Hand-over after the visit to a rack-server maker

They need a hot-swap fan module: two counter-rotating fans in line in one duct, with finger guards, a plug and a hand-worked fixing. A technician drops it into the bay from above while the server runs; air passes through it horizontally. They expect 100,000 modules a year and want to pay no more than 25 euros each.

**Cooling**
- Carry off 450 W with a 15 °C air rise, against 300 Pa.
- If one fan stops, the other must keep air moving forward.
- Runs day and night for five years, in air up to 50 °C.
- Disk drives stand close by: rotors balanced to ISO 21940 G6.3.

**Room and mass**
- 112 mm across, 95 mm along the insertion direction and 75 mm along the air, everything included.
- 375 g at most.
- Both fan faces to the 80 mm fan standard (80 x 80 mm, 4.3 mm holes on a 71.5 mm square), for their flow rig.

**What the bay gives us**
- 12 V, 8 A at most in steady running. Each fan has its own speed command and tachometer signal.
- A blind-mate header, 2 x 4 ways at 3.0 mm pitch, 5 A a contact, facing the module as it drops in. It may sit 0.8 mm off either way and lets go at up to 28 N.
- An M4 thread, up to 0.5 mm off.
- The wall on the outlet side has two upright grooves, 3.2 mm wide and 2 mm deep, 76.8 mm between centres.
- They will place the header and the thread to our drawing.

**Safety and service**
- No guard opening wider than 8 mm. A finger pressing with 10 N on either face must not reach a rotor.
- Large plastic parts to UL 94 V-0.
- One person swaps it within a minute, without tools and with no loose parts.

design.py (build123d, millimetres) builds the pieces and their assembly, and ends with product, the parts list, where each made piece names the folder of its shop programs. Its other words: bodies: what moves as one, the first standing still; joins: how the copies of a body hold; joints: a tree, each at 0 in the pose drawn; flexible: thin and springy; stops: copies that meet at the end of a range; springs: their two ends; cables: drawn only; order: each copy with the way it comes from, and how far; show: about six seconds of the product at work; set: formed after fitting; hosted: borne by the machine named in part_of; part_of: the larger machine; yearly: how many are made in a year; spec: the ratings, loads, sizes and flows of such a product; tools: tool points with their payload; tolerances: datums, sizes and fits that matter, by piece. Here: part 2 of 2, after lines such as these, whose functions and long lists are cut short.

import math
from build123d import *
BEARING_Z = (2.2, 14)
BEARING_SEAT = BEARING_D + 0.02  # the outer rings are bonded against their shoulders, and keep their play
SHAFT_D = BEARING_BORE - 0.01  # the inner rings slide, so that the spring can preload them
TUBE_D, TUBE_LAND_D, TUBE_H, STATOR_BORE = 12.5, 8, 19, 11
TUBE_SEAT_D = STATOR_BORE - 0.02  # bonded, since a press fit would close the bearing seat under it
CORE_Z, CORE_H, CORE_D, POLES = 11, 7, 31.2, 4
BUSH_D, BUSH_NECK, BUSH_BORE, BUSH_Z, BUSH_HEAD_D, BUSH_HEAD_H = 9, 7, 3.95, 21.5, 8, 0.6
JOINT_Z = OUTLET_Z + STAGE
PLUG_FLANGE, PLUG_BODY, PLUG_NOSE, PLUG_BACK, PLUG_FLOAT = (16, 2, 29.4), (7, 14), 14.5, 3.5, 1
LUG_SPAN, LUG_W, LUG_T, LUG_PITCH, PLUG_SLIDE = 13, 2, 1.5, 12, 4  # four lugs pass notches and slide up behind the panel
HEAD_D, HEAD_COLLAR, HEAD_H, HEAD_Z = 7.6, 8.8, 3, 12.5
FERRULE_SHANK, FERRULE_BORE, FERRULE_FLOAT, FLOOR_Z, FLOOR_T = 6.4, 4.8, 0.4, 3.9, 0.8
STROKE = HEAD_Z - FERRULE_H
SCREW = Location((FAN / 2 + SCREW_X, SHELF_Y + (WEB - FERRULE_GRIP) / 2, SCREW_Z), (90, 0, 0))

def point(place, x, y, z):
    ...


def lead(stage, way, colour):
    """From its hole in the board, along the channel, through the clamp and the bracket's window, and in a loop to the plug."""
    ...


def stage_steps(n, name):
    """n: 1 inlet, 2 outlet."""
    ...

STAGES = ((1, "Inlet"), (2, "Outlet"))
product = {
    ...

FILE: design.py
    "joints": [
        {"name": "inlet fan", "type": "hinge", "on": "frame", "moves": "Inlet rotor", "at": [0, 0, JOINT_Z], "axis": [0, 0, 1]},
        {"name": "outlet fan", "type": "hinge", "on": "frame", "moves": "Outlet rotor", "at": [0, 0, JOINT_Z], "axis": [0, 0, -1]},
        {"name": "knob", "type": "turn-slide", "on": "frame", "moves": "screw", "at": point(SCREW, 0, 0, 0), "axis": [0, 1, 0], "range": [0, STROKE]},
    ],
    "stops": [{"joint": "knob.slide", "at": 0, "between": ["Captive screw-1", "Ferrule-1"]},
              {"joint": "knob.slide", "at": STROKE, "between": ["Captive screw-1", "Ferrule-1"]}],

    "springs": [{"copy": "Screw spring-1", "from": ["frame", point(SCREW, 0, 0, FLOOR_Z + FLOOR_T)], "to": ["screw", point(SCREW, 0, 0, HEAD_Z)]}],
    # 12 V, ground, tachometer and speed command of each stage; soldered in the board, crimped in the plug
    "cables": [lead(stage, way, colour) for stage, colours in enumerate((("red", "black", "blue", "yellow"), ("orange", "grey", "green", "white")))
               for way, colour in enumerate(colours)],
    # frames and impellers are moulded round their inserts, not slid on; the leads go in with the boards
    "order": [
        *[stage_steps(n, name) for n, name in STAGES],
        {"put": ["@Outlet stage"]},
        {"put": ["@Inlet stage"], "from": [0, 0, 1], "travel": 20},
        {"group": "bracket", "steps": [
            {"put": ["Bracket-1"]},
            {"put": ["Ferrule-1", "Screw spring-1", "Captive screw-1", "Knob-1"], "from": [0, -1, 0], "travel": 20},
            {"put": ["Ferrule washer-1"], "from": [0, 1, 0], "travel": 8}]},
        {"put": ["@bracket"], "from": [1, 0, 0], "travel": 25},
        {"put": ["Inlet guard-1"], "from": [0, 0, 1], "travel": 15},
        {"put": [f"{kind} rivet-{k}" for kind in ("Short", "Long") for k in (1, 2)], "from": [0, 0, 1], "travel": 20},
        {"put": ["Outlet guard-1"], "from": [0, 0, -1], "travel": 15},
        {"put": [f"{kind} rivet-{k}" for kind in ("Short", "Long") for k in (3, 4)], "from": [0, 0, -1], "travel": 20},
        {"put": ["Plug-1"], "path": [[0, 0, -PLUG_SLIDE], [0, -PLUG_NOSE - 2, 0], [25, 0, 0]]},
    ],
    "show": [
        {"move": {"knob.slide": STROKE, "knob.turn": 720}, "seconds": 1.5},
        {"move": {"inlet fan": 1440, "outlet fan": 1440}, "seconds": 3.5, "steady": True},
        {"move": {"knob.slide": 0, "knob.turn": 0}, "seconds": 1},
    ],
    "tolerances": {
        "Bearing tube": {"general": "ISO 2768-mK", "datums": [[0, TUBE_LAND_D / 2 + 0.2, BEARING_Z[1]], [0, BEARING_SEAT / 2, BEARING_Z[0] + 2]],
                         "features": [*[{"at": [0, BEARING_SEAT / 2, z + 2], "size": "H7", "position": 0.02, "ra": 0.8} for z in BEARING_Z],
                                      {"at": [0, TUBE_SEAT_D / 2, CORE_Z + 2], "size": "h7", "position": 0.03}]},
        "Shaft": {"general": "ISO 2768-mK", "features": [{"at": [0, SHAFT_D / 2, CORE_Z], "size": "h5", "ra": 0.4}]},
        "Bush": {"general": "ISO 2768-mK", "features": [{"at": [0, BUSH_BORE / 2, BUSH_Z + 1], "size": "H7"}]},
    },
    "spec": {
        "volts": 12, "watts": 84, "grams": 335, "rpm": 15000,  # 3.5 A a stage at full load; the speed is that in free air
        "mates": [["Captive screw-1", "M4"], ["Plug-1", "blind-mate header 2 x 4, 3.0 mm pitch"], ["Outlet guard-1", "the bay's guides"], ["Inlet frame-1", "fan 80"]],
        "swap": {"pull": [0, -1, 0], "grip": "Knob-1", "release": "knob", "tools": False, "undo": ["Captive screw-1"]},
        "air": {"in": [0, 0, 1], "watts": 450, "rise": 15},
        "loads": [{"on": "Knob-1", "newtons": 28, "way": [0, -1, 0]}],  # pulls the plug
        "floats": {"Plug-1": PLUG_FLOAT},
    },
}
